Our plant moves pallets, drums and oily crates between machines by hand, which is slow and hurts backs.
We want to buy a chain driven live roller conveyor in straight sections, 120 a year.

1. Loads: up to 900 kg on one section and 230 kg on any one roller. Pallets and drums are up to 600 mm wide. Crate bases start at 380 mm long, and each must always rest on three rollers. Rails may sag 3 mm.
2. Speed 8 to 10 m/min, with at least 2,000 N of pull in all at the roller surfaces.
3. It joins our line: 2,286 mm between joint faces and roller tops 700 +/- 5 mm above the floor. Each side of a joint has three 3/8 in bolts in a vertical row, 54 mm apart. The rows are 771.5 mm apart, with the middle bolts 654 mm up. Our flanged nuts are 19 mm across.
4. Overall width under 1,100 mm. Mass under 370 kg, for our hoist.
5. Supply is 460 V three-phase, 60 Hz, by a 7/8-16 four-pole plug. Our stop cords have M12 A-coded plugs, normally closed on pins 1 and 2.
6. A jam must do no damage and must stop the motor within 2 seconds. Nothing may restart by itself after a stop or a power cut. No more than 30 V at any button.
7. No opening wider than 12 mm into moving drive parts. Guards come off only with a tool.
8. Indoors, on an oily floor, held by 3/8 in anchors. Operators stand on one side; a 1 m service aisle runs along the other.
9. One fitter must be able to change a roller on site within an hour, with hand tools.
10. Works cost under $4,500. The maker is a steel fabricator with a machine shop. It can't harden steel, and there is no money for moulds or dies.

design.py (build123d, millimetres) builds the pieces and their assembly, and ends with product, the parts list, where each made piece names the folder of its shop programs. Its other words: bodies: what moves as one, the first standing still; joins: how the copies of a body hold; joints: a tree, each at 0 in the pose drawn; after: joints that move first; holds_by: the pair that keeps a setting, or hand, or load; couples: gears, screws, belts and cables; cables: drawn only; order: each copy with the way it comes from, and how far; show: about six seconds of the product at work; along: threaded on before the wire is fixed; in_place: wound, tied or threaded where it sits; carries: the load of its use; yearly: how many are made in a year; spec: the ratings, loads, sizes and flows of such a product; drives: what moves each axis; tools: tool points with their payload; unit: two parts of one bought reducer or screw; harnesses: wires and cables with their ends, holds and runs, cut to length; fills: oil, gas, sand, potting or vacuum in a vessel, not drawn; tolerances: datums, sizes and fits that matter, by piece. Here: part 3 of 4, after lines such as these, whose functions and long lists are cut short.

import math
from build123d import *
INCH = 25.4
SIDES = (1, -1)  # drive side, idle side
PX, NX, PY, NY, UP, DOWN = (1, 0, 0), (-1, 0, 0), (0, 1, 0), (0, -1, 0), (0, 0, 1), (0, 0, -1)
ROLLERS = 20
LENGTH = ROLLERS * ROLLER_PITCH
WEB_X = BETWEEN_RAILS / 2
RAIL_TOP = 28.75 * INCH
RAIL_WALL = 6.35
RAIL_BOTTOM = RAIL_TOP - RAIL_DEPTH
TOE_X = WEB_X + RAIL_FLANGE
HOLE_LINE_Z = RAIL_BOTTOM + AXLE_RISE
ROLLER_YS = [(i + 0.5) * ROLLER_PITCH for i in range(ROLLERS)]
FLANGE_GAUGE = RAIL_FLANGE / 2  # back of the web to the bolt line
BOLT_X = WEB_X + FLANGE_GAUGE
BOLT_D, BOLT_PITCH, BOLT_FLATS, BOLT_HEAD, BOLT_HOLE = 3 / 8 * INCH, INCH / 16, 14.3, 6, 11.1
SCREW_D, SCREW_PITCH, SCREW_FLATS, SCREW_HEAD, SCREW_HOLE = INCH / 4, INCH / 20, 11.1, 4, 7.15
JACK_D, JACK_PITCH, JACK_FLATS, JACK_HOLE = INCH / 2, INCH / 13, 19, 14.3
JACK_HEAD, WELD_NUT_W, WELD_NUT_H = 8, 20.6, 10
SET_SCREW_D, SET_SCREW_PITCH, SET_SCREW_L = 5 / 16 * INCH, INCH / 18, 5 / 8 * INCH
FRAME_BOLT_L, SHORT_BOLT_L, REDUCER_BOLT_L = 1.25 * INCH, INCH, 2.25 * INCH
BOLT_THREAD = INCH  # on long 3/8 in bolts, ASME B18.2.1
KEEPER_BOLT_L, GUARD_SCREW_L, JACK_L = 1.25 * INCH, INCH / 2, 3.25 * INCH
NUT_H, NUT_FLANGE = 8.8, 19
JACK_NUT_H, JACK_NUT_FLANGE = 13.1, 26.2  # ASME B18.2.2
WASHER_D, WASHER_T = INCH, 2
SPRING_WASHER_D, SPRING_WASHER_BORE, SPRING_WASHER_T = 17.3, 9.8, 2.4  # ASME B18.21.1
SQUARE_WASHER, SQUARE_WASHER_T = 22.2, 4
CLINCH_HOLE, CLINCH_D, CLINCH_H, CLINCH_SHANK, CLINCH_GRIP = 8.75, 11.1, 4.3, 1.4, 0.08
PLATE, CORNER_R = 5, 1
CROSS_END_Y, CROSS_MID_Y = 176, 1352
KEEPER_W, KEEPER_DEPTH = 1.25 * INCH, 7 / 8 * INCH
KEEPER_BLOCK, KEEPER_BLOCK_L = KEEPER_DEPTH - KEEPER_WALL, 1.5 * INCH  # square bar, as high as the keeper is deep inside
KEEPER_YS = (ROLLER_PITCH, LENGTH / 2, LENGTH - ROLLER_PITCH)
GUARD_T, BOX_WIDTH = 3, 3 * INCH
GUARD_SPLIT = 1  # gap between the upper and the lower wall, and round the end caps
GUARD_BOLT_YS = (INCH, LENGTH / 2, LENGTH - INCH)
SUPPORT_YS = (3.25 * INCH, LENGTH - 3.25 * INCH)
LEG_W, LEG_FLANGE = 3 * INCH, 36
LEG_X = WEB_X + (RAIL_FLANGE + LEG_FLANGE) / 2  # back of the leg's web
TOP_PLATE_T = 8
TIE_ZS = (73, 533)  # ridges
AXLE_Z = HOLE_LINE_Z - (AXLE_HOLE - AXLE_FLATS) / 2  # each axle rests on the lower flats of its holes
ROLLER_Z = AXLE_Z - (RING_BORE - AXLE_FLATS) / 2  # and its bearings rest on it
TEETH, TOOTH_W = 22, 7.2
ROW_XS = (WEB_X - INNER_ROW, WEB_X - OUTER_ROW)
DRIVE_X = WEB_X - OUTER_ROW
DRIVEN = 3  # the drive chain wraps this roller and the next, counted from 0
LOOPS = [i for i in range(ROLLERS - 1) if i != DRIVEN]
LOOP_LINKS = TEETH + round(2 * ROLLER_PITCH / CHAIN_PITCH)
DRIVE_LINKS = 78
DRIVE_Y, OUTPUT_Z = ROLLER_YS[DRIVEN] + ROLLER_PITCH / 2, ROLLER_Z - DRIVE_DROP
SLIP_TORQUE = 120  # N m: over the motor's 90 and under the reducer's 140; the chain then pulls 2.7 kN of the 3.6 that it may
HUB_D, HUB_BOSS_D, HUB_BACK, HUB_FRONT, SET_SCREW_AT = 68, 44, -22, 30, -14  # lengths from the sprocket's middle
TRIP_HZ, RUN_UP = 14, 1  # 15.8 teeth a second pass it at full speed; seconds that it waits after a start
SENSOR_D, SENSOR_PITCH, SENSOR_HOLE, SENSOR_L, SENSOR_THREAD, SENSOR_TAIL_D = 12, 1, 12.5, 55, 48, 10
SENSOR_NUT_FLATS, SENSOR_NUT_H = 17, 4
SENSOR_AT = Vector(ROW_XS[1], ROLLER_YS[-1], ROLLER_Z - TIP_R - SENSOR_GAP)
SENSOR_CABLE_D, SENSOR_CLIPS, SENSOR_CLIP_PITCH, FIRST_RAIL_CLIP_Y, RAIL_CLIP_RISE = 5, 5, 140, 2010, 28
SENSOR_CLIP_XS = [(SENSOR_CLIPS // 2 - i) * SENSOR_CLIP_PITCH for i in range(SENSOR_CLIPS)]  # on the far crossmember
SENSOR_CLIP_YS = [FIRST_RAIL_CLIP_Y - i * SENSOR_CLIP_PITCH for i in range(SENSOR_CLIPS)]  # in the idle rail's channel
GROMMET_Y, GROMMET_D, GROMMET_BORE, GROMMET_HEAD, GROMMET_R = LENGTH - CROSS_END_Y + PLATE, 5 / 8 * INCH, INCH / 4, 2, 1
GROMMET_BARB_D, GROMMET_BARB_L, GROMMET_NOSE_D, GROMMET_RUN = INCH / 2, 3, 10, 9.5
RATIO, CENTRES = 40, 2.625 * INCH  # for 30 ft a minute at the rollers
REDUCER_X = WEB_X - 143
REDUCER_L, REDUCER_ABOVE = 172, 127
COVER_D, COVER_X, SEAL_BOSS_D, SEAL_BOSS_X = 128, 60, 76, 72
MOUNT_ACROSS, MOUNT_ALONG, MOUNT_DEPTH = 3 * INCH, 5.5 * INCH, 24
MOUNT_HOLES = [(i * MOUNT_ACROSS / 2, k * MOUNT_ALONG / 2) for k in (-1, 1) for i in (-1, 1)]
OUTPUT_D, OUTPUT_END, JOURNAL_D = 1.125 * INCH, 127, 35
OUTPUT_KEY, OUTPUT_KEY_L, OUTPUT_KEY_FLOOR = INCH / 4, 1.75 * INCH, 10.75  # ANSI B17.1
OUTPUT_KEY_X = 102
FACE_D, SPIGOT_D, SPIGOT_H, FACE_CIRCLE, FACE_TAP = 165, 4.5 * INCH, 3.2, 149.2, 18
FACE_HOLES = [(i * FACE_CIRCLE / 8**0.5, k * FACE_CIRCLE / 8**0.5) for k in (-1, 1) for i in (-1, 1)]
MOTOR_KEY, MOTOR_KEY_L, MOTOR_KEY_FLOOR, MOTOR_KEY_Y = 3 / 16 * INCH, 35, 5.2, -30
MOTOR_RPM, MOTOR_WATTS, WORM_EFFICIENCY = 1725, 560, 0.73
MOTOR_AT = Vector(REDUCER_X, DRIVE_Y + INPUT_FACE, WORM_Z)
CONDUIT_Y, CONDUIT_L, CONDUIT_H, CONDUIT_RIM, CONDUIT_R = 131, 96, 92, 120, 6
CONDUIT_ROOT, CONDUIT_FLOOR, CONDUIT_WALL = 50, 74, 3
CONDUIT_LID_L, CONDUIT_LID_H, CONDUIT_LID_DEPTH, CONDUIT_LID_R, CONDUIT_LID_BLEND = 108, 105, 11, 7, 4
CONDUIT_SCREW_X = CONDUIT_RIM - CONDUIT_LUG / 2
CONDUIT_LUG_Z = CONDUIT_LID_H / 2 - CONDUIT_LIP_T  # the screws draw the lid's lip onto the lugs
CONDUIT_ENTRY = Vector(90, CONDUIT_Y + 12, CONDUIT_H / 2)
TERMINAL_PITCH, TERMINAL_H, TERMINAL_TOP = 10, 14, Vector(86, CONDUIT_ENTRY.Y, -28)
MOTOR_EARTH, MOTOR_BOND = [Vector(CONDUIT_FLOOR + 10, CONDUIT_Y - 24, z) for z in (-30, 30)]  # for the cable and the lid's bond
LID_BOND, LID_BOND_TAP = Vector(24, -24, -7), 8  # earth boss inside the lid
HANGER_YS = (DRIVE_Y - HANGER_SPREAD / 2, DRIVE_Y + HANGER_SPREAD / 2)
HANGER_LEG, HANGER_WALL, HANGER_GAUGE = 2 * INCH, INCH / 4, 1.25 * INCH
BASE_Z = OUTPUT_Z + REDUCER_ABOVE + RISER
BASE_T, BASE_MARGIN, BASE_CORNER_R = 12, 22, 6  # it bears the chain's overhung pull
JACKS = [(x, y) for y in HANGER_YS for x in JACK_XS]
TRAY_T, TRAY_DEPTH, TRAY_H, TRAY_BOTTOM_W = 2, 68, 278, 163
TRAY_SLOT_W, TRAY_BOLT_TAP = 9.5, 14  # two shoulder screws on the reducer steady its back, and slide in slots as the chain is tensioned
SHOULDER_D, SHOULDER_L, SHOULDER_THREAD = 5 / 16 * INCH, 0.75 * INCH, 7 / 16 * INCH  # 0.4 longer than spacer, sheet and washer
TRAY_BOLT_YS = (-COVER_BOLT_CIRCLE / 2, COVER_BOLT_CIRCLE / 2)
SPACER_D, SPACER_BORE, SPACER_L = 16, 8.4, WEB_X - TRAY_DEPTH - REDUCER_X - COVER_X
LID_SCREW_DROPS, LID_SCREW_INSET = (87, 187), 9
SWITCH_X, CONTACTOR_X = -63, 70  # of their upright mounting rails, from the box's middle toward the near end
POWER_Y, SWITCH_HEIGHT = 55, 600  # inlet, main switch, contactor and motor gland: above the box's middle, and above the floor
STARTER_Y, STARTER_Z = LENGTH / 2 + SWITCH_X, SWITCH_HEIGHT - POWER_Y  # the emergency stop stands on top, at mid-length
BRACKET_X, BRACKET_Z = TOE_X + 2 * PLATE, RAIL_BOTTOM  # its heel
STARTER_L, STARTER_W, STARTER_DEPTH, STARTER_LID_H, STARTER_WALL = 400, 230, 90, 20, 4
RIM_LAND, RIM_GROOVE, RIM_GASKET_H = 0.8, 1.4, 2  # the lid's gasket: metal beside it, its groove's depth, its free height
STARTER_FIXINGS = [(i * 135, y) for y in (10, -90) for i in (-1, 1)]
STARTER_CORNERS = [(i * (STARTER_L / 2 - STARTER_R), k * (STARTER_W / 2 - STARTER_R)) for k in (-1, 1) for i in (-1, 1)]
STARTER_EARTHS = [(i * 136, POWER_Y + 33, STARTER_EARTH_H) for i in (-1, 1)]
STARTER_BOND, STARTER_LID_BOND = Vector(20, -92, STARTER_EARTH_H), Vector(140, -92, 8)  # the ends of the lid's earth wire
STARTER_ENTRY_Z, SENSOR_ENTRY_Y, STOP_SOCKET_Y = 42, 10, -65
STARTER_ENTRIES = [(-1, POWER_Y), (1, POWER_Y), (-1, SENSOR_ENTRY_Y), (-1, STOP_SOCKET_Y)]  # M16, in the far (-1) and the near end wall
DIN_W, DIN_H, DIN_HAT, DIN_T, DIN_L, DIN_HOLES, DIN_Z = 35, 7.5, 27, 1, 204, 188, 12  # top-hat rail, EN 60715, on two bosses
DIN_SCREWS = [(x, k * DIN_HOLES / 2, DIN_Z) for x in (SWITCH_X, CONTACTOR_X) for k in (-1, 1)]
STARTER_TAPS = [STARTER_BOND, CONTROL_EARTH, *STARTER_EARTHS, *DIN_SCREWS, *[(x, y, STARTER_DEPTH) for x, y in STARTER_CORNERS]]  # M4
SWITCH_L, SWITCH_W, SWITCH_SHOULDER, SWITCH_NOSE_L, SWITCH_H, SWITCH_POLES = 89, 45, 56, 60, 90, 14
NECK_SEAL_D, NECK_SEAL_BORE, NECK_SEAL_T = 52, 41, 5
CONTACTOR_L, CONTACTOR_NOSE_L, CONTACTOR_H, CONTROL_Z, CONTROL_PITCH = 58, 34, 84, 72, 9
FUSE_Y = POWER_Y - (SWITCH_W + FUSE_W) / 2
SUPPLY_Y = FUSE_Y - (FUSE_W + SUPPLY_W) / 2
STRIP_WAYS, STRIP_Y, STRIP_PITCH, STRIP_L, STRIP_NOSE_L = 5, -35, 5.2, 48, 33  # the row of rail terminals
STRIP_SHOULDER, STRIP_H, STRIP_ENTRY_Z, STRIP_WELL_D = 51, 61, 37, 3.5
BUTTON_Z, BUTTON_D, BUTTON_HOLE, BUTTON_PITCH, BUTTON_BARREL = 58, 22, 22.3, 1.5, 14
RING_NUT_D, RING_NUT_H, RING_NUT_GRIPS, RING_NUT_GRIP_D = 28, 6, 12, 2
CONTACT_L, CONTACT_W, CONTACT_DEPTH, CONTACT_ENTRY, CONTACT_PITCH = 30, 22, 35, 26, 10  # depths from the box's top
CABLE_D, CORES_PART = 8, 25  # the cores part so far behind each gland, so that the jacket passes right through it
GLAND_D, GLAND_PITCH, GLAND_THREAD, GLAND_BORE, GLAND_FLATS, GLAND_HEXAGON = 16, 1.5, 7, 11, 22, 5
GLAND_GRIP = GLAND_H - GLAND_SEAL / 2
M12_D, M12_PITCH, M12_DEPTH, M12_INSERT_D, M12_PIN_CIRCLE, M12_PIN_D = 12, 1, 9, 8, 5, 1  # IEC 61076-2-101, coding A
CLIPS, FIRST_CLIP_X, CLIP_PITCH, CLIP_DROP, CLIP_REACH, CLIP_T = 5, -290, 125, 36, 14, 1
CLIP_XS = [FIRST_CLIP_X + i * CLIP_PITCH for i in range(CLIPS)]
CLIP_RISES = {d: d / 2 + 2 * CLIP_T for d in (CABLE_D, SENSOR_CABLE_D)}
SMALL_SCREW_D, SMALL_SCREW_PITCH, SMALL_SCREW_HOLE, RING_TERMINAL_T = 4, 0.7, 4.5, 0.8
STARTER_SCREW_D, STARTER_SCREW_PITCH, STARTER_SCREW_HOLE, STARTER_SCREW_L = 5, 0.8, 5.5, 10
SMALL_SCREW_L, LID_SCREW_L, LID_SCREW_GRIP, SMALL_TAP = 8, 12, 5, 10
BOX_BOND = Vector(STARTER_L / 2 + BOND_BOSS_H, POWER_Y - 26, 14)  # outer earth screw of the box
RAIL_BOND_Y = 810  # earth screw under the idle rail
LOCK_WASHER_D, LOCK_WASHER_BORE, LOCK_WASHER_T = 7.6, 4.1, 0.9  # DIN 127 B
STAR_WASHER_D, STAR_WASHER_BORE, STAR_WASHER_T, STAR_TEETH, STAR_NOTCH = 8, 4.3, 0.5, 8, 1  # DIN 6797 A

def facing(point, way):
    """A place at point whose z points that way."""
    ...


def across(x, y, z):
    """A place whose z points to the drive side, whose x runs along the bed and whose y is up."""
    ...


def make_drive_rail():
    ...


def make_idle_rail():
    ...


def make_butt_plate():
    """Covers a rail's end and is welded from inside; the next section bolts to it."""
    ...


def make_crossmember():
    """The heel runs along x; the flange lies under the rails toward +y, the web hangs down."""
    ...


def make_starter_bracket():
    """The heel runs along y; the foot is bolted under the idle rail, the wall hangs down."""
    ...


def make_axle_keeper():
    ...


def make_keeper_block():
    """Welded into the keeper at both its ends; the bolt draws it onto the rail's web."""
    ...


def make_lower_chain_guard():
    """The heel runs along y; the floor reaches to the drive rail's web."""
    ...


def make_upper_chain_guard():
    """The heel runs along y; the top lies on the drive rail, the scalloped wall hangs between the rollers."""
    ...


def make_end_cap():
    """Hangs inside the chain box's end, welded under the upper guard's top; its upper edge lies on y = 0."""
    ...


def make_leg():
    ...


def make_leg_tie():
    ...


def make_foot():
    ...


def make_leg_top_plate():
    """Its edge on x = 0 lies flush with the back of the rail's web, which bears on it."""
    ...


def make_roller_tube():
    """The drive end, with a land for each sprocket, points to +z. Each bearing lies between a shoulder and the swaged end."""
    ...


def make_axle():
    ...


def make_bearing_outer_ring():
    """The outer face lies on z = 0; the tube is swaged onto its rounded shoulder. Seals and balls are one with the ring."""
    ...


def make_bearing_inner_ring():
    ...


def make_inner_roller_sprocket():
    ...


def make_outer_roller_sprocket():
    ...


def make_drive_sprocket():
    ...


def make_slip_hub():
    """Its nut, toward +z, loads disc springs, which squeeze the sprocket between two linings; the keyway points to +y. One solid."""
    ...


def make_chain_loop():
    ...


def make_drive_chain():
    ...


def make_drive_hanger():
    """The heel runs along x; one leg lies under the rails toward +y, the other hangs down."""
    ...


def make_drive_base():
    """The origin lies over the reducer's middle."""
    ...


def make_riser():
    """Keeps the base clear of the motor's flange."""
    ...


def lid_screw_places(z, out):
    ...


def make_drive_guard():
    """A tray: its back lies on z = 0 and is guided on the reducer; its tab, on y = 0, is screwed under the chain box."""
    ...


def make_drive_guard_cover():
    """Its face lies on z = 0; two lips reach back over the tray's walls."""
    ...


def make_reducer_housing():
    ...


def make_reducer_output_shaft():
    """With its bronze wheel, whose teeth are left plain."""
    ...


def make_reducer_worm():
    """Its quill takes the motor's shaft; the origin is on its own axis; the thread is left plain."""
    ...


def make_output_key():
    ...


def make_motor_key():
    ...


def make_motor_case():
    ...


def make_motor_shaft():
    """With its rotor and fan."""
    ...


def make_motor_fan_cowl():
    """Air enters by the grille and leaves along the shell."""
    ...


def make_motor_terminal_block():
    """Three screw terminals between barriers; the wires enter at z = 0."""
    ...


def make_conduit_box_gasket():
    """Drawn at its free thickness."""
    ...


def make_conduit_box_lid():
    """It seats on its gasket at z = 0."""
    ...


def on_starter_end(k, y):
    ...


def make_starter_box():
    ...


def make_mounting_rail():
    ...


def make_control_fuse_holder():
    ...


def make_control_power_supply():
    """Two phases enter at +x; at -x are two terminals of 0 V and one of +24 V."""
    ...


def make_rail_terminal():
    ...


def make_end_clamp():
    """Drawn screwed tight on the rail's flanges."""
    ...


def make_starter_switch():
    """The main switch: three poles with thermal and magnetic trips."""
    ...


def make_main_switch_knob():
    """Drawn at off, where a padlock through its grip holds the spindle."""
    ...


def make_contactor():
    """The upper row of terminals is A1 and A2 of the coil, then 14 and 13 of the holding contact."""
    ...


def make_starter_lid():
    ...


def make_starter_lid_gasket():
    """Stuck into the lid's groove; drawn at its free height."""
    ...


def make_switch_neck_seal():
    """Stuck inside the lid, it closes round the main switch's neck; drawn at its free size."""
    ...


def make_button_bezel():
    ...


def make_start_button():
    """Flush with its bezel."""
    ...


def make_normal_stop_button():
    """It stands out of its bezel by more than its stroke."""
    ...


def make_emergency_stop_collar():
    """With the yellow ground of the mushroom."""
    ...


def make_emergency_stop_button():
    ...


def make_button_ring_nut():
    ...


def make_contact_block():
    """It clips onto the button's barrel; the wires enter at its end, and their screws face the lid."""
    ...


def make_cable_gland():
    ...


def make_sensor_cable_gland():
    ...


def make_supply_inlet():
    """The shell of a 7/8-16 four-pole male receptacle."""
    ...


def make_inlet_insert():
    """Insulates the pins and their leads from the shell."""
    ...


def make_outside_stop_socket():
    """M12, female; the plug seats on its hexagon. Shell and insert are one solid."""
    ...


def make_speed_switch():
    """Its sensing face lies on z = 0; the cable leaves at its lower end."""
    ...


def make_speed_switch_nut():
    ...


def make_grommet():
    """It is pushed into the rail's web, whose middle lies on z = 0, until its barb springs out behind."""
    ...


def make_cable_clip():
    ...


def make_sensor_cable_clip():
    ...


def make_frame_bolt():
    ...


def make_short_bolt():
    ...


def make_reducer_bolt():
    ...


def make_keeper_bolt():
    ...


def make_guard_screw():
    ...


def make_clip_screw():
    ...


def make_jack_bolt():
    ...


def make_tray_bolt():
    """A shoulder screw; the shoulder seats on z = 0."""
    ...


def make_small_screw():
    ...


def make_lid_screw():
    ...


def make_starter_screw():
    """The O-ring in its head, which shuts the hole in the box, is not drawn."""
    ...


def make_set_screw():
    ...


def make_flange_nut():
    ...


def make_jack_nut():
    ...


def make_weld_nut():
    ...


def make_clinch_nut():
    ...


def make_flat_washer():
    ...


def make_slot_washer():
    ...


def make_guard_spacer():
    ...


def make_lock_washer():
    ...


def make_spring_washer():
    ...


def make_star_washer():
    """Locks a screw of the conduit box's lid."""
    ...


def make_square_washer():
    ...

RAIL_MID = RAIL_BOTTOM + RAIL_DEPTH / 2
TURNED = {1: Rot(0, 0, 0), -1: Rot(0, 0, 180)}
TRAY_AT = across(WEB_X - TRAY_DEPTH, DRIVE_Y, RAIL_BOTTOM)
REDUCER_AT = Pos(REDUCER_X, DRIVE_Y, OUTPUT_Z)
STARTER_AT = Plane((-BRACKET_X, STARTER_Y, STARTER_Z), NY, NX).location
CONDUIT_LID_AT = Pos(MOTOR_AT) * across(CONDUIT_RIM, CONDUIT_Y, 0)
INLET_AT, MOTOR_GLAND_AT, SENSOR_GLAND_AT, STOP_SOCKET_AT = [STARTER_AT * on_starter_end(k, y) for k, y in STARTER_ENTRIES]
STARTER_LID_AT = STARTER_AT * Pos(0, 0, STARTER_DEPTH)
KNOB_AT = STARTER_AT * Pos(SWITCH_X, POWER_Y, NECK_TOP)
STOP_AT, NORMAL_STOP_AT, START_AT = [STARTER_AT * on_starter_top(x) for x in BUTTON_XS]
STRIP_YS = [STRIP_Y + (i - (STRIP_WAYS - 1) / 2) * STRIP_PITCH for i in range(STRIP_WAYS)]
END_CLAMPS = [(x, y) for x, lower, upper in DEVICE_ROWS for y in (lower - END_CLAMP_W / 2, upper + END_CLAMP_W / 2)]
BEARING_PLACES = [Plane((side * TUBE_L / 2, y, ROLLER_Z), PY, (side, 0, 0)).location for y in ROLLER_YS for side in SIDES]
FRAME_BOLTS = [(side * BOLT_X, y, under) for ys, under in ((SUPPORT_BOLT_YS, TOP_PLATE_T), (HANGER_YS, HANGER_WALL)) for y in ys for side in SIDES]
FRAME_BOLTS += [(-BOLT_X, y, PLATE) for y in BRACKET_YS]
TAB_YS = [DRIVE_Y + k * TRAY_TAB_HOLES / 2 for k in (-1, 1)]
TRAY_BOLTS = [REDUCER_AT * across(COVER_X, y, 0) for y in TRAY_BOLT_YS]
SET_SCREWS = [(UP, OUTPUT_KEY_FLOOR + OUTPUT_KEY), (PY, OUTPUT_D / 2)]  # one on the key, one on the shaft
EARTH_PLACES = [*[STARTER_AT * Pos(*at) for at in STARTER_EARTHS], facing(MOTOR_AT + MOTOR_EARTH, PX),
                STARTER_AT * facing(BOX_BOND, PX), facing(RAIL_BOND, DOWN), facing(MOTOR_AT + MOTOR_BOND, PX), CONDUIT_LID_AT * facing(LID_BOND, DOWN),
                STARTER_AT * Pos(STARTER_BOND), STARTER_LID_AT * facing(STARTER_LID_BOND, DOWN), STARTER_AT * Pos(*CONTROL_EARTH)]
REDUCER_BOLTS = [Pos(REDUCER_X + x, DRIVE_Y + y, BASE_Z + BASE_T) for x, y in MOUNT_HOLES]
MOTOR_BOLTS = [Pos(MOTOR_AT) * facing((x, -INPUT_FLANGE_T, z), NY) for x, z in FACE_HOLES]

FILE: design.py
JACK_SEATS = [facing((x, y, z), way) for z, way in ((BASE_Z + BASE_T, UP), (RAIL_BOTTOM - HANGER_WALL, DOWN)) for x, y in JACKS]
CONDUIT_SCREWS = [Pos(MOTOR_AT) * facing((CONDUIT_SCREW_X, CONDUIT_Y, k * CONDUIT_LID_H / 2), (0, 0, k)) for k in (1, -1)]
CLIP_Y = HANGER_YS[1] + HANGER_GAUGE
CLIP_PLACES = [Plane((x, CLIP_Y, RAIL_BOTTOM - CLIP_DROP), UP, PY).location for x in CLIP_XS]
SENSOR_CLIP_PLACES = [*[Plane((x, LENGTH - CROSS_END_Y, RAIL_BOTTOM - CLIP_DROP), UP, PY).location for x in SENSOR_CLIP_XS],
                      *[Plane((-WEB_X - RAIL_WALL, y, RAIL_BOTTOM + RAIL_CLIP_RISE), UP, NX).location for y in SENSOR_CLIP_YS]]
GROMMET_AT = across(-WEB_X - RAIL_WALL / 2, GROMMET_Y, RAIL_BOTTOM + RAIL_CLIP_RISE)

if __name__ == "__main__":
    butt_plate, crossmember, end_cap = make_butt_plate(), make_crossmember(), make_end_cap()
    keeper, keeper_block, spacer, slot_washer = make_axle_keeper(), make_keeper_block(), make_guard_spacer(), make_slot_washer()
    leg, tie, foot, top_plate = make_leg(), make_leg_tie(), make_foot(), make_leg_top_plate()
    tube, axle, loop = make_roller_tube(), make_axle(), make_chain_loop()
    inner_sprocket, outer_sprocket = make_inner_roller_sprocket(), make_outer_roller_sprocket()
    outer_ring, inner_ring = make_bearing_outer_ring(), make_bearing_inner_ring()
    hanger, riser, gland, clip = make_drive_hanger(), make_riser(), make_cable_gland(), make_cable_clip()
    frame_bolt, short_bolt, reducer_bolt = make_frame_bolt(), make_short_bolt(), make_reducer_bolt()
    keeper_bolt, guard_screw, small_screw, set_screw = make_keeper_bolt(), make_guard_screw(), make_small_screw(), make_set_screw()
    jack_bolt, jack_nut, flange_nut, clinch_nut = make_jack_bolt(), make_jack_nut(), make_flange_nut(), make_clinch_nut()
    lid_screw, flat_washer, square_washer, lock_washer = make_lid_screw(), make_flat_washer(), make_square_washer(), make_lock_washer()
    spring_washer, star_washer, clip_screw, starter_screw = make_spring_washer(), make_star_washer(), make_clip_screw(), make_starter_screw()
    weld_nut, tray_bolt, ring_nut, contact_block = make_weld_nut(), make_tray_bolt(), make_button_ring_nut(), make_contact_block()
    mounting_rail, rail_terminal, end_clamp, bezel = make_mounting_rail(), make_rail_terminal(), make_end_clamp(), make_button_bezel()
    switch_nut, sensor_clip = make_speed_switch_nut(), make_sensor_cable_clip()
    assembly = Compound(children=[
        Pos(WEB_X, 0, RAIL_BOTTOM) * make_drive_rail(),  # Drive rail-1
        Pos(-WEB_X, 0, RAIL_BOTTOM) * make_idle_rail(),  # Idle rail-1
        *[Pos(side * WEB_X, y, RAIL_MID) * TURNED[side] * Rot(90, 0, 0) * butt_plate for y in (PLATE / 2, LENGTH - PLATE / 2) for side in SIDES],  # Butt plate
        *[Pos(0, y, RAIL_BOTTOM) * TURNED[way] * crossmember for y, way in ((CROSS_END_Y, 1), (CROSS_MID_Y, 1), (LENGTH - CROSS_END_Y, -1))],  # Crossmember
        Pos(-BRACKET_X, STARTER_Y, BRACKET_Z) * make_starter_bracket(),  # Starter bracket-1
        Pos(WEB_X - BOX_WIDTH, 0, RAIL_BOTTOM) * make_lower_chain_guard(),  # Lower chain guard-1
        Pos(WEB_X - BOX_WIDTH, 0, RAIL_TOP + GUARD_T) * make_upper_chain_guard(),  # Upper chain guard-1
        *[Pos(WEB_X - GUARD_SPLIT, y, RAIL_TOP) * Rot(90, 0, 0) * end_cap for y in (GUARD_SPLIT + GUARD_T, LENGTH - GUARD_SPLIT)],  # End cap
        *[Pos(side * (WEB_X + RAIL_WALL + KEEPER_DEPTH), LENGTH / 2, HOLE_LINE_Z) * TURNED[-side] * keeper for side in SIDES],  # Axle keeper
        *[Plane((side * (WEB_X + RAIL_WALL), y, HOLE_LINE_Z), UP, (side, 0, 0)).location * keeper_block for side in SIDES for y in KEEPER_YS],  # Keeper block
        *[Pos(side * LEG_X, y, PLATE) * TURNED[-side] * leg for y in SUPPORT_YS for side in SIDES],  # Leg
        *[Pos(0, y, z) * Rot(-135, 0, 0) * tie for y in SUPPORT_YS for z in TIE_ZS],  # Leg tie
        *[Pos(side * (LEG_X - LEG_FLANGE), y, 0) * TURNED[side] * foot for y in SUPPORT_YS for side in SIDES],  # Foot
        *[Pos(side * WEB_X, y, RAIL_BOTTOM - TOP_PLATE_T) * TURNED[side] * top_plate for y in SUPPORT_YS for side in SIDES],  # Leg top plate
        *[across(0, y, ROLLER_Z) * tube for y in ROLLER_YS],  # Roller tube
        *[across(ROW_XS[0], y, ROLLER_Z) * inner_sprocket for y in ROLLER_YS],  # Inner roller sprocket
        *[across(ROW_XS[1], y, ROLLER_Z) * outer_sprocket for y in ROLLER_YS],  # Outer roller sprocket
        *[across(0, y, AXLE_Z) * axle for y in ROLLER_YS],  # Axle
        *[place * outer_ring for place in BEARING_PLACES],  # Bearing outer ring
        *[place * inner_ring for place in BEARING_PLACES],  # Bearing inner ring
        *[across(ROW_XS[i % 2], ROLLER_YS[i], ROLLER_Z) * loop for i in LOOPS],  # Chain loop
        across(DRIVE_X, ROLLER_YS[DRIVEN], ROLLER_Z) * make_drive_chain(),  # Drive chain-1

        across(DRIVE_X, DRIVE_Y, OUTPUT_Z) * make_drive_sprocket(),  # Drive sprocket-1
        across(DRIVE_X, DRIVE_Y, OUTPUT_Z) * make_slip_hub(),  # Slip hub-1
        *[facing(Vector(DRIVE_X + SET_SCREW_AT, DRIVE_Y, OUTPUT_Z) + Vector(way) * (seat + SET_SCREW_L), way) * set_screw for way, seat in SET_SCREWS],  # Set screw
        REDUCER_AT * make_reducer_housing(),  # Reducer housing-1
        REDUCER_AT * make_reducer_output_shaft(),  # Reducer output shaft-1
        REDUCER_AT * Pos(0, 0, CENTRES) * make_reducer_worm(),  # Reducer worm-1
        REDUCER_AT * Pos(OUTPUT_KEY_X, 0, OUTPUT_KEY_FLOOR) * make_output_key(),  # Output key-1
        Pos(MOTOR_AT) * make_motor_case(),  # Motor case-1
        Pos(MOTOR_AT) * make_motor_shaft(),  # Motor shaft-1
        Pos(MOTOR_AT) * make_motor_fan_cowl(),  # Motor fan cowl-1
        Pos(MOTOR_AT + TERMINAL_TOP) * make_motor_terminal_block(),  # Motor terminal block-1
        Pos(MOTOR_AT) * Pos(0, MOTOR_KEY_Y, MOTOR_KEY_FLOOR) * Rot(0, 0, 90) * make_motor_key(),  # Motor key-1
        CONDUIT_LID_AT * make_conduit_box_gasket(),  # Conduit box gasket-1
        CONDUIT_LID_AT * make_conduit_box_lid(),  # Conduit box lid-1
        *[Pos(0, y - way * HANGER_GAUGE, RAIL_BOTTOM) * TURNED[way] * hanger for y, way in zip(HANGER_YS, (1, -1))],  # Drive hanger
        Pos(REDUCER_X, DRIVE_Y, BASE_Z) * make_drive_base(),  # Drive base-1
        *[REDUCER_AT * Pos(0, k * MOUNT_ALONG / 2, REDUCER_ABOVE) * riser for k in (-1, 1)],  # Riser
        TRAY_AT * make_drive_guard(),  # Drive guard-1
        TRAY_AT * Pos(0, 0, TRAY_DEPTH + 2 * TRAY_T) * make_drive_guard_cover(),  # Drive guard cover-1
        STARTER_AT * make_starter_box(),  # Starter box-1
        *[STARTER_AT * Pos(x, 0, DIN_Z) * mounting_rail for x in (SWITCH_X, CONTACTOR_X)],  # Mounting rail
        STARTER_AT * Pos(SWITCH_X, POWER_Y, 0) * make_starter_switch(),  # Starter switch-1
        KNOB_AT * make_main_switch_knob(),  # Main switch knob-1
        STARTER_AT * Pos(CONTACTOR_X, POWER_Y, 0) * make_contactor(),  # Contactor-1
        STARTER_AT * Pos(CONTACTOR_X, FUSE_Y, 0) * make_control_fuse_holder(),  # Control fuse holder-1
        STARTER_AT * Pos(CONTACTOR_X, SUPPLY_Y, 0) * make_control_power_supply(),  # Control power supply-1
        *[STARTER_AT * Pos(SWITCH_X, y, 0) * rail_terminal for y in STRIP_YS],  # Rail terminal
        *[STARTER_AT * Pos(x, y, 0) * end_clamp for x, y in END_CLAMPS],  # End clamp
        STARTER_LID_AT * make_starter_lid(),  # Starter lid-1
        STARTER_LID_AT * make_starter_lid_gasket(),  # Starter lid gasket-1
        STARTER_LID_AT * make_switch_neck_seal(),  # Switch neck seal-1
        START_AT * bezel,  # Start button bezel-1
        START_AT * make_start_button(),  # Start button-1
        START_AT * ring_nut,  # Start button nut-1
        START_AT * contact_block,  # Start contact block-1
        NORMAL_STOP_AT * bezel,  # Normal stop bezel-1
        NORMAL_STOP_AT * make_normal_stop_button(),  # Normal stop button-1
        NORMAL_STOP_AT * ring_nut,  # Normal stop nut-1
        NORMAL_STOP_AT * contact_block,  # Normal stop contact block-1
        STOP_AT * make_emergency_stop_collar(),  # Emergency stop collar-1
        STOP_AT * make_emergency_stop_button(),  # Emergency stop button-1
        STOP_AT * ring_nut,  # Emergency stop nut-1
        STOP_AT * contact_block,  # Stop contact block-1
        INLET_AT * make_supply_inlet(),  # Supply inlet-1
        INLET_AT * make_inlet_insert(),  # Inlet insert-1
        STOP_SOCKET_AT * make_outside_stop_socket(),  # Outside stop socket-1
        MOTOR_GLAND_AT * gland,  # Cable gland-1
        Pos(MOTOR_AT + CONDUIT_ENTRY) * gland,  # Cable gland-2
        *[place * clip for place in CLIP_PLACES],  # Cable clip
        Pos(SENSOR_AT) * make_speed_switch(),  # Speed switch-1
        *[facing((SENSOR_AT.X, SENSOR_AT.Y, z), way) * switch_nut for z, way in ((RAIL_BOTTOM + GUARD_T, UP), (RAIL_BOTTOM, DOWN))],  # Speed switch nut
        GROMMET_AT * make_grommet(),  # Grommet-1
        SENSOR_GLAND_AT * make_sensor_cable_gland(),  # Sensor cable gland-1
        *[place * sensor_clip for place in SENSOR_CLIP_PLACES],  # Sensor cable clip
        *[Pos(x, y, RAIL_BOTTOM + RAIL_WALL) * square_washer for x, y, _ in FRAME_BOLTS],  # Square washer
        *[Pos(x, y, RAIL_BOTTOM + RAIL_WALL + SQUARE_WASHER_T) * frame_bolt for x, y, _ in FRAME_BOLTS],  # Frame bolt
        *[facing((x, y, RAIL_BOTTOM - under), DOWN) * flange_nut for x, y, under in FRAME_BOLTS],  # Frame nut
        *[Pos(BOLT_X, y, RAIL_TOP + GUARD_T) * flat_washer for y in GUARD_BOLT_YS],  # Guard washer
        *[Pos(BOLT_X, y, RAIL_TOP + GUARD_T + WASHER_T) * frame_bolt for y in GUARD_BOLT_YS],  # Guard bolt
        *[facing((BOLT_X, y, RAIL_TOP - RAIL_WALL), DOWN) * square_washer for y in GUARD_BOLT_YS],  # Square washer
        *[facing((BOLT_X, y, RAIL_TOP - RAIL_WALL - SQUARE_WASHER_T), DOWN) * flange_nut for y in GUARD_BOLT_YS],  # Guard nut
        *[facing((side * WEB_X, y, HOLE_LINE_Z), (-side, 0, 0)) * keeper_bolt for side in SIDES for y in KEEPER_YS],  # Keeper bolt
        *[place * spring_washer for place in REDUCER_BOLTS + MOTOR_BOLTS],  # Spring washer
        *[place * Pos(0, 0, SPRING_WASHER_T) * reducer_bolt for place in REDUCER_BOLTS],  # Reducer bolt
        *[place * Pos(0, 0, SPRING_WASHER_T) * short_bolt for place in MOTOR_BOLTS],  # Motor bolt
        *[facing((x, y, BASE_Z), DOWN) * jack_bolt for x, y in JACKS],  # Jack bolt
        *[place * jack_nut for place in JACK_SEATS],  # Jack nut
        *[Pos(x, y, RAIL_BOTTOM) * weld_nut for x, y in JACKS],  # Weld nut
        *[Pos(DRIVE_X, y, RAIL_BOTTOM + GUARD_T) * clinch_nut for y in TAB_YS],  # Clinch nut
        *[TRAY_AT * place * Rot(180, 0, 0) * clinch_nut for place in lid_screw_places(TRAY_DEPTH - LID_SCREW_INSET, -TRAY_T)],  # Clinch nut
        *[facing((DRIVE_X, y, RAIL_BOTTOM - TRAY_T), DOWN) * guard_screw for y in TAB_YS],  # Guard screw
        *[TRAY_AT * place * guard_screw for place in lid_screw_places(TRAY_DEPTH - LID_SCREW_INSET, TRAY_T)],  # Guard screw
        *[place * spacer for place in TRAY_BOLTS],  # Guard spacer
        *[place * Pos(0, 0, SPACER_L + TRAY_T) * slot_washer for place in TRAY_BOLTS],  # Slot washer
        *[place * tray_bolt for place in TRAY_BOLTS],  # Tray bolt
        *[place * Pos(0, 0, 2 * CLIP_T) * clip_screw for place in CLIP_PLACES + SENSOR_CLIP_PLACES],  # Clip screw
        *[STARTER_AT * Pos(x, y, STARTER_WALL) * starter_screw for x, y in STARTER_FIXINGS],  # Starter screw
        *[STARTER_AT * Pos(x, y, z + DIN_T) * lock_washer for x, y, z in DIN_SCREWS],  # Rail lock washer
        *[STARTER_AT * Pos(x, y, z + DIN_T + LOCK_WASHER_T) * small_screw for x, y, z in DIN_SCREWS],  # Rail screw
        *[STARTER_LID_AT * Pos(x, y, LID_SCREW_GRIP) * lid_screw for x, y in STARTER_CORNERS],  # Lid screw
        *[place * star_washer for place in CONDUIT_SCREWS],  # Star washer
        *[place * Pos(0, 0, STAR_WASHER_T) * small_screw for place in CONDUIT_SCREWS],  # Conduit screw
        *[place * Pos(0, 0, RING_TERMINAL_T) * lock_washer for place in EARTH_PLACES],  # Earth lock washer
        *[place * Pos(0, 0, RING_TERMINAL_T + LOCK_WASHER_T) * small_screw for place in EARTH_PLACES],  # Earth screw
    ])


# ---------------------------------------------------------------- product

GREEN, YELLOW, BLUE = "#2f8466 paint", "#f7e84f paint", "#2d4a5a paint"
STEEL = "mild steel S235"
MOTOR = "induction motor NEMA 56C TEFC, 3/4 hp 560 W, 1725 rpm, 460 V three-phase 1.5 A"
REDUCER = "worm gear reducer 40:1, 2.625 in centres, NEMA 56C quill input, 1-1/8 in output, 140 N m, splash lubricated"
BEARING = "sealed conveyor roller ball bearing, 11/16 in hexagon bore, 58.75 x 22, radial clearance C4"
SLIP_HUB = f"friction torque limiter set to {SLIP_TORQUE} N m, bore 1-1/8 in, keyway 1/4 in, with sprocket ANSI 40, {TEETH} teeth"
ENCLOSURE = f"die-cast enclosure {STARTER_L} x {STARTER_W} x {STARTER_DEPTH}, IP65, drilled and tapped to order"
MAIN_SWITCH = "padlockable main switch, 3-pole, 460 V, with motor overload and short-circuit breaker 1 to 1.6 A"
SPEED_SWITCH = (f"gear-tooth underspeed sensor M12 x 1, Hall effect, range 2 mm, 24 V DC, PNP 250 mA, opens under {TRIP_HZ} Hz, "
                f"start-up delay {RUN_UP} s, with 2 m of cable and two nuts")
NORMAL_STOP_BUTTON = "industrial push button 22 mm, momentary, projecting, 1 NC, 600 V"
START_BUTTON = "industrial push button 22 mm, momentary, flush, 1 NO, 600 V"
STOP_BUTTON = "emergency stop button 22 mm, 40 mm head, twist release, 1 NC with direct opening, 600 V"
INLET = "mains inlet connector 7/8-16, 4-pole male, 600 V 10 A, M16, with leads"
BED_LOAD, ROLLER_LOAD, ROLLING_LOSS = 10000, 2580, 0.06
OUTPUT_TORQUE = round(MOTOR_WATTS / (MOTOR_RPM * math.pi / 30) * RATIO * WORM_EFFICIENCY - 0.5)
OUTPUT_SPEED = MOTOR_RPM * 6 / RATIO  # degrees a second


def copies(name, *numbers):
    return [f"{name}-{n}" for n in numbers]


def span(name, first, last):
    return copies(name, *range(first, last + 1))


def thread(male, d, pitch, start, way, length):
    return {"male": male, "d": d, "pitch": pitch, "from": list(Vector(start)), "to": list(Vector(start) + Vector(way) * length)}


def made(name, finish=GREEN, material=STEEL, **more):
    return {name: {"folder": name.lower().replace(" ", "_"), "material": material, "finish": finish, **more}}


def bought(what, material, finish, grams, *threads):
    return {"bought": what, "material": material, "finish": finish, "grams": grams, **({"threads": list(threads)} if threads else {})}


def bolt(what, d, pitch, length, grams, neck=0):
    return bought(f"{what}, grade 5, zinc plated", "steel", "zinc steel", grams, thread(True, d, pitch, (0, 0, -neck), DOWN, length - neck))


def nut(what, d, pitch, height, grams):
    return bought(f"{what}, zinc plated", "steel", "zinc steel", grams, thread(False, d, pitch, (0, 0, 0), UP, height))


def put(names, way=None, travel=40):
    names = [names] if isinstance(names, str) else names
    return {"put": names, "from": list(way), "travel": travel} if way else {"put": names}


def sprocket_on(roller, row):
    return f"{ROW_SPROCKETS[row]}-{roller + 1}"


def loop_couple(number, i):
    """A loop joins rollers i and i + 1; the one further from the drive follows."""
    follower, driver = (i, i + 1) if i < DRIVEN else (i + 1, i)
    return {"follows": f"roller {follower + 1}", "drive": f"roller {driver + 1}",
            "between": [sprocket_on(follower, i % 2), sprocket_on(driver, i % 2)], "belt": f"Chain loop-{number}", "ratio": 1}


def on_rail(name, side):
    return [f"{name}-{n}" for n, (x, _, _) in enumerate(FRAME_BOLTS, 1) if x * side > 0]


def keeper_blocks(n):
    return span("Keeper block", (n - 1) * len(KEEPER_YS) + 1, n * len(KEEPER_YS))


def support_steps(n):
    pair = (2 * n - 1, 2 * n)
    return {"group": f"support {n}", "steps": [
        put(f"Leg-{pair[0]}"), put(copies("Leg tie", *pair), NX), put(f"Leg-{pair[1]}", NX),
        put(copies("Foot", *pair), DOWN), put(copies("Leg top plate", *pair), UP)]}


def roller_steps(n):
    return {"group": f"roller {n}", "steps": [
        put(f"Roller tube-{n}"), *[put(f"{sprocket}-{n}", PX, 70) for sprocket in ROW_SPROCKETS],
        *[put([f"Bearing outer ring-{k}", f"Bearing inner ring-{k}"], way) for k, way in ((2 * n, NX), (2 * n - 1, PX))]]}


def in_starter(x, y, z):
    return list((STARTER_AT * Pos(x, y, z)).position)


def starter_terminals(on, x, k, z=STARTER_ENTRY_Z, pitch=SWITCH_POLES, y=POWER_Y):
    """A row of terminals on the face at x, which looks to the inlet (k = -1) or to the motor's gland (1)."""
    return {"on": on, "by": "ferrule", "at": in_starter(x, y, z), "out": (0, -k, 0), "row": UP, "pitch": pitch}


def strip_terminals(k, first, last):
    """One side of the rail terminals first to last, counted from below: +24V, LOOP, 0V, COIL, RUN."""
    y = (STRIP_YS[first - 1] + STRIP_YS[last - 1]) / 2
    return starter_terminals(f"Rail terminal-{(first + last) // 2}", SWITCH_X + k * STRIP_L / 2, k, STRIP_ENTRY_Z, STRIP_PITCH, y)


def clip_holds(name, places, cable, ways):
    return {f"clip {n}": {"by": f"{name}-{n}", "at": list((place * Pos(CLIP_REACH, 0, CLIP_RISES[cable])).position), "along": way}
            for n, (place, way) in enumerate(zip(places, ways), 1)}


def clipped_run(first, last, pitch):
    return [f"clip {first}", *[step for n in range(first + 1, last + 1) for step in (pitch + 0.5, f"clip {n}")]]


def rail_steps(n, *devices):
    """The devices slide onto the rail from its upper end, the lowest first."""
    return {"group": f"mounting rail {n}", "steps": [put(f"Mounting rail-{n}"), *[put(name, UP, DIN_L) for name in devices]]}


def button_terminals(on, x, k, z=BUTTON_Z):
    return {"on": on, "by": "ferrule", "at": in_starter(x + k * CONTACT_L / 2, STARTER_W / 2 - CONTACT_ENTRY, z), "out": (0, -k, 0), "row": NX, "pitch": CONTACT_PITCH}


def starter_earth(k):
    return {"on": "Starter box-1", "by": "ring M4", "at": in_starter(*STARTER_EARTHS[k > 0]), "out": (0, -k, 0), "row": NX}


CABLE_BELLY = [-TOE_X, CLIP_Y + INCH, RAIL_BOTTOM - INCH]  # where the cable passes under the idle rail
CONTROL_FORK, STOP_BEND = (0, FUSE_Y, CONTROL_Z), (-16, POWER_Y + 18, CONTROL_Z)  # the 24 V wires cross in front of the 460 V ones
SENSOR_LOOP = list(SENSOR_AT - Vector(8, 24, SENSOR_L + 20))  # clear of the leg tie
THROUGH_GROMMET = [list((GROMMET_AT * Pos(0, 0, k * GROMMET_RUN)).position) for k in (1, -1)]
OVER_TOE = [-TOE_X, SENSOR_CLIP_YS[-1] - 2.5 * INCH, RAIL_BOTTOM + INCH]  # where the speed switch's cable leaves the channel
THROUGH_GLAND = GLAND_GRIP + GLAND_THREAD + CORES_PART
PHASES = ((1, "brown"), (2, "black"), (3, "grey"))
SENSOR_CORES = (("0V", 1, "blue"), ("COIL", 2, "black"), ("RUN", 3, "brown"))
CORE, EARTH_CORE, MOTOR_AMPS = "1.5 mm2", "1.5 mm2 green-yellow", 1.5
CONTROL_CORE, SENSOR_CORE, COIL_AMPS = "1 mm2 blue 600 V", "0.34 mm2", 0.15
FLANGE_NUT = nut("serrated flange nut 3/8-16", BOLT_D, BOLT_PITCH, NUT_H, 9)
FRAME_BOLT = bolt("hex bolt 3/8-16 x 1-1/4", BOLT_D, BOLT_PITCH, FRAME_BOLT_L, 24)
LOCK_WASHER = bought("spring lock washer M4, DIN 127 B, 4.1 x 7.6 x 0.9", "zinc steel", "zinc steel", 0.2)
CABLE_GLAND = bought("brass cable gland M16 x 1.5, cable 4.5 to 10 mm, IP68", "brass", "nickel-plated", 32, thread(True, GLAND_D, GLAND_PITCH, (0, 0, 0), DOWN, GLAND_THREAD))
BARREL_THREAD = thread(True, BUTTON_D, BUTTON_PITCH, (0, 0, 0), DOWN, BUTTON_BARREL)
RING_NUT_THREAD = thread(False, BUTTON_D, BUTTON_PITCH, (0, 0, -STARTER_WALL), DOWN, RING_NUT_H)
NUMBERS = range(1, ROLLERS + 1)
ROW_SPROCKETS = ("Inner roller sprocket", "Outer roller sprocket")

product = {
    "name": "Chain driven live roller conveyor",
    "yearly": 120,
    "pieces": {
        **made("Drive rail"), **made("Butt plate"),
        **made("Crossmember", threads=[thread(False, SCREW_D, SCREW_PITCH, (x, 0, -CLIP_DROP), PY, PLATE) for x in SENSOR_CLIP_XS]),
        **made("Idle rail", threads=[thread(False, SMALL_SCREW_D, SMALL_SCREW_PITCH, (-FLANGE_GAUGE, RAIL_BOND_Y, 0), UP, RAIL_WALL),
                                     *[thread(False, SCREW_D, SCREW_PITCH, (0, y, RAIL_CLIP_RISE), NX, RAIL_WALL) for y in SENSOR_CLIP_YS]]),
        **made("Starter bracket", threads=[thread(False, STARTER_SCREW_D, STARTER_SCREW_PITCH, (0, -x, STARTER_Z - BRACKET_Z + y), PX, PLATE) for x, y in STARTER_FIXINGS]),
        **made("Lower chain guard"), **made("Upper chain guard"), **made("End cap"),
        **made("Axle keeper"), **made("Keeper block", threads=[thread(False, SCREW_D, SCREW_PITCH, (0, 0, 0), UP, KEEPER_BLOCK)]),
        **made("Leg"), **made("Leg tie"), **made("Foot"), **made("Leg top plate"),
        **made("Roller tube", "dark grey steel", set=True), **made("Axle", "steel", "steel C45"),
        **made("Inner roller sprocket", "steel", "steel C45"), **made("Outer roller sprocket", "steel", "steel C45"),
        **made("Drive hanger", threads=[thread(False, SCREW_D, SCREW_PITCH, (-x, 0, -CLIP_DROP), PY, HANGER_WALL) for x in CLIP_XS]),
        **made("Drive base"), **made("Riser"),
        **made("Drive guard", YELLOW, "steel DC01"), **made("Drive guard cover", YELLOW, "steel DC01"),
        "Bearing outer ring": bought(BEARING, "bearing steel", "zinc steel", 190),
        "Bearing inner ring": bought(BEARING, "bearing steel", "steel", 90),
        "Chain loop": bought(f"roller chain ANSI 40, {LOOP_LINKS} pitches with connecting link", "steel", "blackened steel", 315),
        "Drive chain": bought(f"roller chain ANSI 40, {DRIVE_LINKS} pitches with connecting link", "steel", "blackened steel", 615),
        "Drive sprocket": bought(SLIP_HUB, "steel C45", "blackened steel", 250),
        "Slip hub": bought(SLIP_HUB, "steel C45", "blackened steel", 880,
                           *[thread(False, SET_SCREW_D, SET_SCREW_PITCH, Vector(0, 0, SET_SCREW_AT) + Vector(way) * OUTPUT_D / 2, way, (HUB_D - OUTPUT_D) / 2) for way in (PX, PY)]),
        "Set screw": bought("cup point set screw 5/16-18 x 5/8 with thread lock", "steel", "blackened steel", 5, thread(True, SET_SCREW_D, SET_SCREW_PITCH, (0, 0, 0), DOWN, SET_SCREW_L)),
        "Reducer housing": bought(REDUCER, "cast iron", BLUE, 17500,
                                  *[thread(False, BOLT_D, BOLT_PITCH, (x, y, REDUCER_ABOVE), DOWN, MOUNT_DEPTH) for x, y in MOUNT_HOLES],
                                  *[thread(False, SCREW_D, SCREW_PITCH, (COVER_X, y, 0), NX, TRAY_BOLT_TAP) for y in TRAY_BOLT_YS]),
        "Reducer output shaft": bought(REDUCER, "steel and bronze", "steel", 3200),
        "Reducer worm": bought(REDUCER, "case-hardening steel", "steel", 1050),
        "Output key": bought("square parallel key 1/4 x 1/4 x 1-3/4 in", "steel C45", "steel", 14),
        "Motor case": bought(MOTOR, "steel", BLUE, 8200,
                             *[thread(False, BOLT_D, BOLT_PITCH, (x, 0, z), PY, FACE_TAP) for x, z in FACE_HOLES],
                             *[thread(False, SMALL_SCREW_D, SMALL_SCREW_PITCH, (CONDUIT_SCREW_X, CONDUIT_Y, k * CONDUIT_LUG_Z), (0, 0, -k), CONDUIT_LUG_Z - CONDUIT_H / 2 + CONDUIT_WALL) for k in (1, -1)],
                             *[thread(False, SMALL_SCREW_D, SMALL_SCREW_PITCH, at, NX, SMALL_TAP) for at in (MOTOR_EARTH, MOTOR_BOND)],
                             thread(False, GLAND_D, GLAND_PITCH, CONDUIT_ENTRY, DOWN, GLAND_THREAD)),
        "Motor shaft": bought(MOTOR, "steel C45", "steel", 3000),
        "Motor fan cowl": bought(MOTOR, "steel", BLUE, 350),
        "Motor terminal block": bought(MOTOR, "PA6 V0", "white plastic", 25),
        "Motor key": bought("square parallel key 3/16 x 3/16 x 1-3/8 in", "steel C45", "steel", 6),
        "Conduit box gasket": bought("self-adhesive conduit box gasket, 99 x 95 x 2", "rubber NBR", "black rubber", 5),
        "Conduit box lid": bought("conduit box lid, 108 x 105", "aluminium", BLUE, 110, thread(False, SMALL_SCREW_D, SMALL_SCREW_PITCH, LID_BOND, UP, LID_BOND_TAP)),
        "Starter box": bought(ENCLOSURE, "aluminium", "light grey paint", 2550,
                              *[thread(False, SMALL_SCREW_D, SMALL_SCREW_PITCH, at, DOWN, SMALL_TAP) for at in STARTER_TAPS],
                              thread(False, SMALL_SCREW_D, SMALL_SCREW_PITCH, BOX_BOND, NX, SMALL_TAP),
                              *[thread(False, GLAND_D, GLAND_PITCH, on_starter_end(k, y).position, (-k, 0, 0), GLAND_THREAD) for k, y in STARTER_ENTRIES]),
        "Mounting rail": bought(f"DIN rail 35 x 7.5, EN 60715, {DIN_L} long, zinc plated", "steel", "zinc steel", 72),
        "Starter switch": bought(MAIN_SWITCH, "PA6-GF30 V0", "dark grey plastic", 280),
        "Main switch knob": bought(MAIN_SWITCH, "PA6", "black plastic", 15),
        "Contactor": bought("contactor 3-pole 9 A 600 V, coil 24 V DC 3 W with suppressor diode, 1 NO", "PA6-GF30 V0", "light grey plastic", 230),
        "Control fuse holder": bought("rail fuse holder, 2-pole, 600 V, with two class CC fuses 2 A", "PA6-GF30 V0", "white plastic", 130),
        "Control power supply": bought("rail power supply, two-phase 400 to 500 V in, 24 V DC 3.75 A out, NEC class 2, double insulated", "PC V0", "grey plastic", 320),
        "Rail terminal": bought("screw feed-through terminal block for 35 mm rail, 5.2 x 48 x 47, 2.5 mm2, 600 V", "PA6-GF30 V0", "light grey plastic", 7),
        "End clamp": bought("screw end clamp for 35 mm rail", "PA6-GF30 V0", "grey plastic", 14),

        "Starter lid": bought(f"die-cast lid {STARTER_L} x {STARTER_W} with gasket groove, IP65", "aluminium", "light grey paint", 1350,
                              thread(False, SMALL_SCREW_D, SMALL_SCREW_PITCH, STARTER_LID_BOND, UP, LID_BOND_TAP)),
        "Starter lid gasket": bought(f"self-adhesive lid gasket, closed-cell neoprene foam, {RIM_GASKET_H} thick, for a {STARTER_L} x {STARTER_W} enclosure", "foam", "black foam", 1),
        "Switch neck seal": bought(f"self-adhesive sealing ring, closed-cell neoprene foam, {NECK_SEAL_BORE} x {NECK_SEAL_D} x {NECK_SEAL_T}", "foam", "black foam", 0.5),
        "Start button bezel": bought(START_BUTTON, "PA6", "black plastic", 12, BARREL_THREAD),
        "Start button": bought(START_BUTTON, "PA6", "green plastic", 3),
        "Start button nut": bought(START_BUTTON, "PA6", "grey plastic", 3, RING_NUT_THREAD),
        "Start contact block": bought(START_BUTTON, "PA6 V0", "grey plastic", 19),
        "Normal stop bezel": bought(NORMAL_STOP_BUTTON, "PA6", "black plastic", 12, BARREL_THREAD),
        "Normal stop button": bought(NORMAL_STOP_BUTTON, "PA6", "red plastic", 4),
        "Normal stop nut": bought(NORMAL_STOP_BUTTON, "PA6", "grey plastic", 3, RING_NUT_THREAD),
        "Normal stop contact block": bought(NORMAL_STOP_BUTTON, "PA6 V0", "grey plastic", 19),
        "Emergency stop collar": bought(STOP_BUTTON, "PA6", "yellow plastic", 16, BARREL_THREAD),
        "Emergency stop button": bought(STOP_BUTTON, "PA6", "red plastic", 22),
        "Emergency stop nut": bought(STOP_BUTTON, "PA6", "grey plastic", 3, RING_NUT_THREAD),
        "Stop contact block": bought(STOP_BUTTON, "PA6 V0", "grey plastic", 19),
        "Supply inlet": bought(INLET, "brass", "nickel-plated", 36, thread(True, GLAND_D, GLAND_PITCH, (0, 0, 0), DOWN, GLAND_THREAD)),
        "Inlet insert": bought(INLET, "PA6 V0", "black plastic", 9),
        "Outside stop socket": bought("circular connector M12 A, 4-pole female, panel, front mount M16, with leads, 250 V, 4 A", "brass", "nickel-plated", 24,
                                      thread(True, GLAND_D, GLAND_PITCH, (0, 0, 0), DOWN, GLAND_THREAD), thread(False, M12_D, M12_PITCH, (0, 0, GLAND_HEXAGON), DOWN, M12_DEPTH)),
        "Speed switch": bought(SPEED_SWITCH, "brass", "nickel-plated", 30, thread(True, SENSOR_D, SENSOR_PITCH, (0, 0, 0), DOWN, SENSOR_THREAD)),
        "Speed switch nut": bought(SPEED_SWITCH, "brass", "nickel-plated", 4.5, thread(False, SENSOR_D, SENSOR_PITCH, (0, 0, 0), UP, SENSOR_NUT_H)),
        "Grommet": bought("push-in rubber grommet for a 7/16 in hole, 1/4 in bore, 1/4 in panel", "rubber NBR", "black rubber", 1),
        "Cable gland": CABLE_GLAND, "Sensor cable gland": CABLE_GLAND,
        "Cable clip": bought("P-clip 8 mm, rubber-lined steel", "zinc steel", "zinc steel", 9),
        "Sensor cable clip": bought("P-clip 5 mm, rubber-lined steel", "zinc steel", "zinc steel", 7),
        "Square washer": bought("square channel washer 3/8 in, zinc plated", "steel", "zinc steel", 12),
        "Guard washer": bought("flat washer 3/8 in USS, zinc plated", "steel", "zinc steel", 6),
        "Spring washer": bought("split spring lock washer 3/8 in, zinc plated", "steel", "zinc steel", 3),
        "Slot washer": bought("flat washer 5/16 in SAE, zinc plated", "steel", "zinc steel", 3),
        "Guard spacer": bought(f"round spacer {SPACER_BORE} x {SPACER_D} x {SPACER_L:g}, zinc plated", "steel", "zinc steel", 17),
        "Star washer": bought("toothed lock washer M4, DIN 6797 A, zinc plated", "steel", "zinc steel", 0.1),
        "Frame bolt": FRAME_BOLT, "Guard bolt": FRAME_BOLT,
        "Motor bolt": bolt("hex bolt 3/8-16 x 1", BOLT_D, BOLT_PITCH, SHORT_BOLT_L, 21),
        "Reducer bolt": bolt("hex bolt 3/8-16 x 2-1/4", BOLT_D, BOLT_PITCH, REDUCER_BOLT_L, 37, REDUCER_BOLT_L - BOLT_THREAD),
        "Keeper bolt": bolt("hex bolt 1/4-20 x 1-1/4, full thread, with thread lock", SCREW_D, SCREW_PITCH, KEEPER_BOLT_L, 10),
        "Tray bolt": bought("socket shoulder screw 5/16 x 3/4, 1/4-20, with thread lock", "steel", "blackened steel", 14,
                            thread(True, SCREW_D, SCREW_PITCH, (0, 0, 0), DOWN, SHOULDER_THREAD)),
        "Jack bolt": bolt("hex bolt 1/2-13 x 3-1/4, full thread", JACK_D, JACK_PITCH, JACK_L, 88),
        "Weld nut": bought("square weld nut 1/2-13, unplated", "steel", GREEN, 23, thread(False, JACK_D, JACK_PITCH, (0, 0, 0), UP, WELD_NUT_H)),
        "Frame nut": FLANGE_NUT, "Guard nut": FLANGE_NUT,
        "Jack nut": nut("serrated flange nut 1/2-13", JACK_D, JACK_PITCH, JACK_NUT_H, 22),
        "Clinch nut": nut("self-clinching nut 1/4-20", SCREW_D, SCREW_PITCH, CLINCH_H, 3),
        "Guard screw": bolt("hex screw 1/4-20 x 1/2 with thread lock", SCREW_D, SCREW_PITCH, GUARD_SCREW_L, 6),
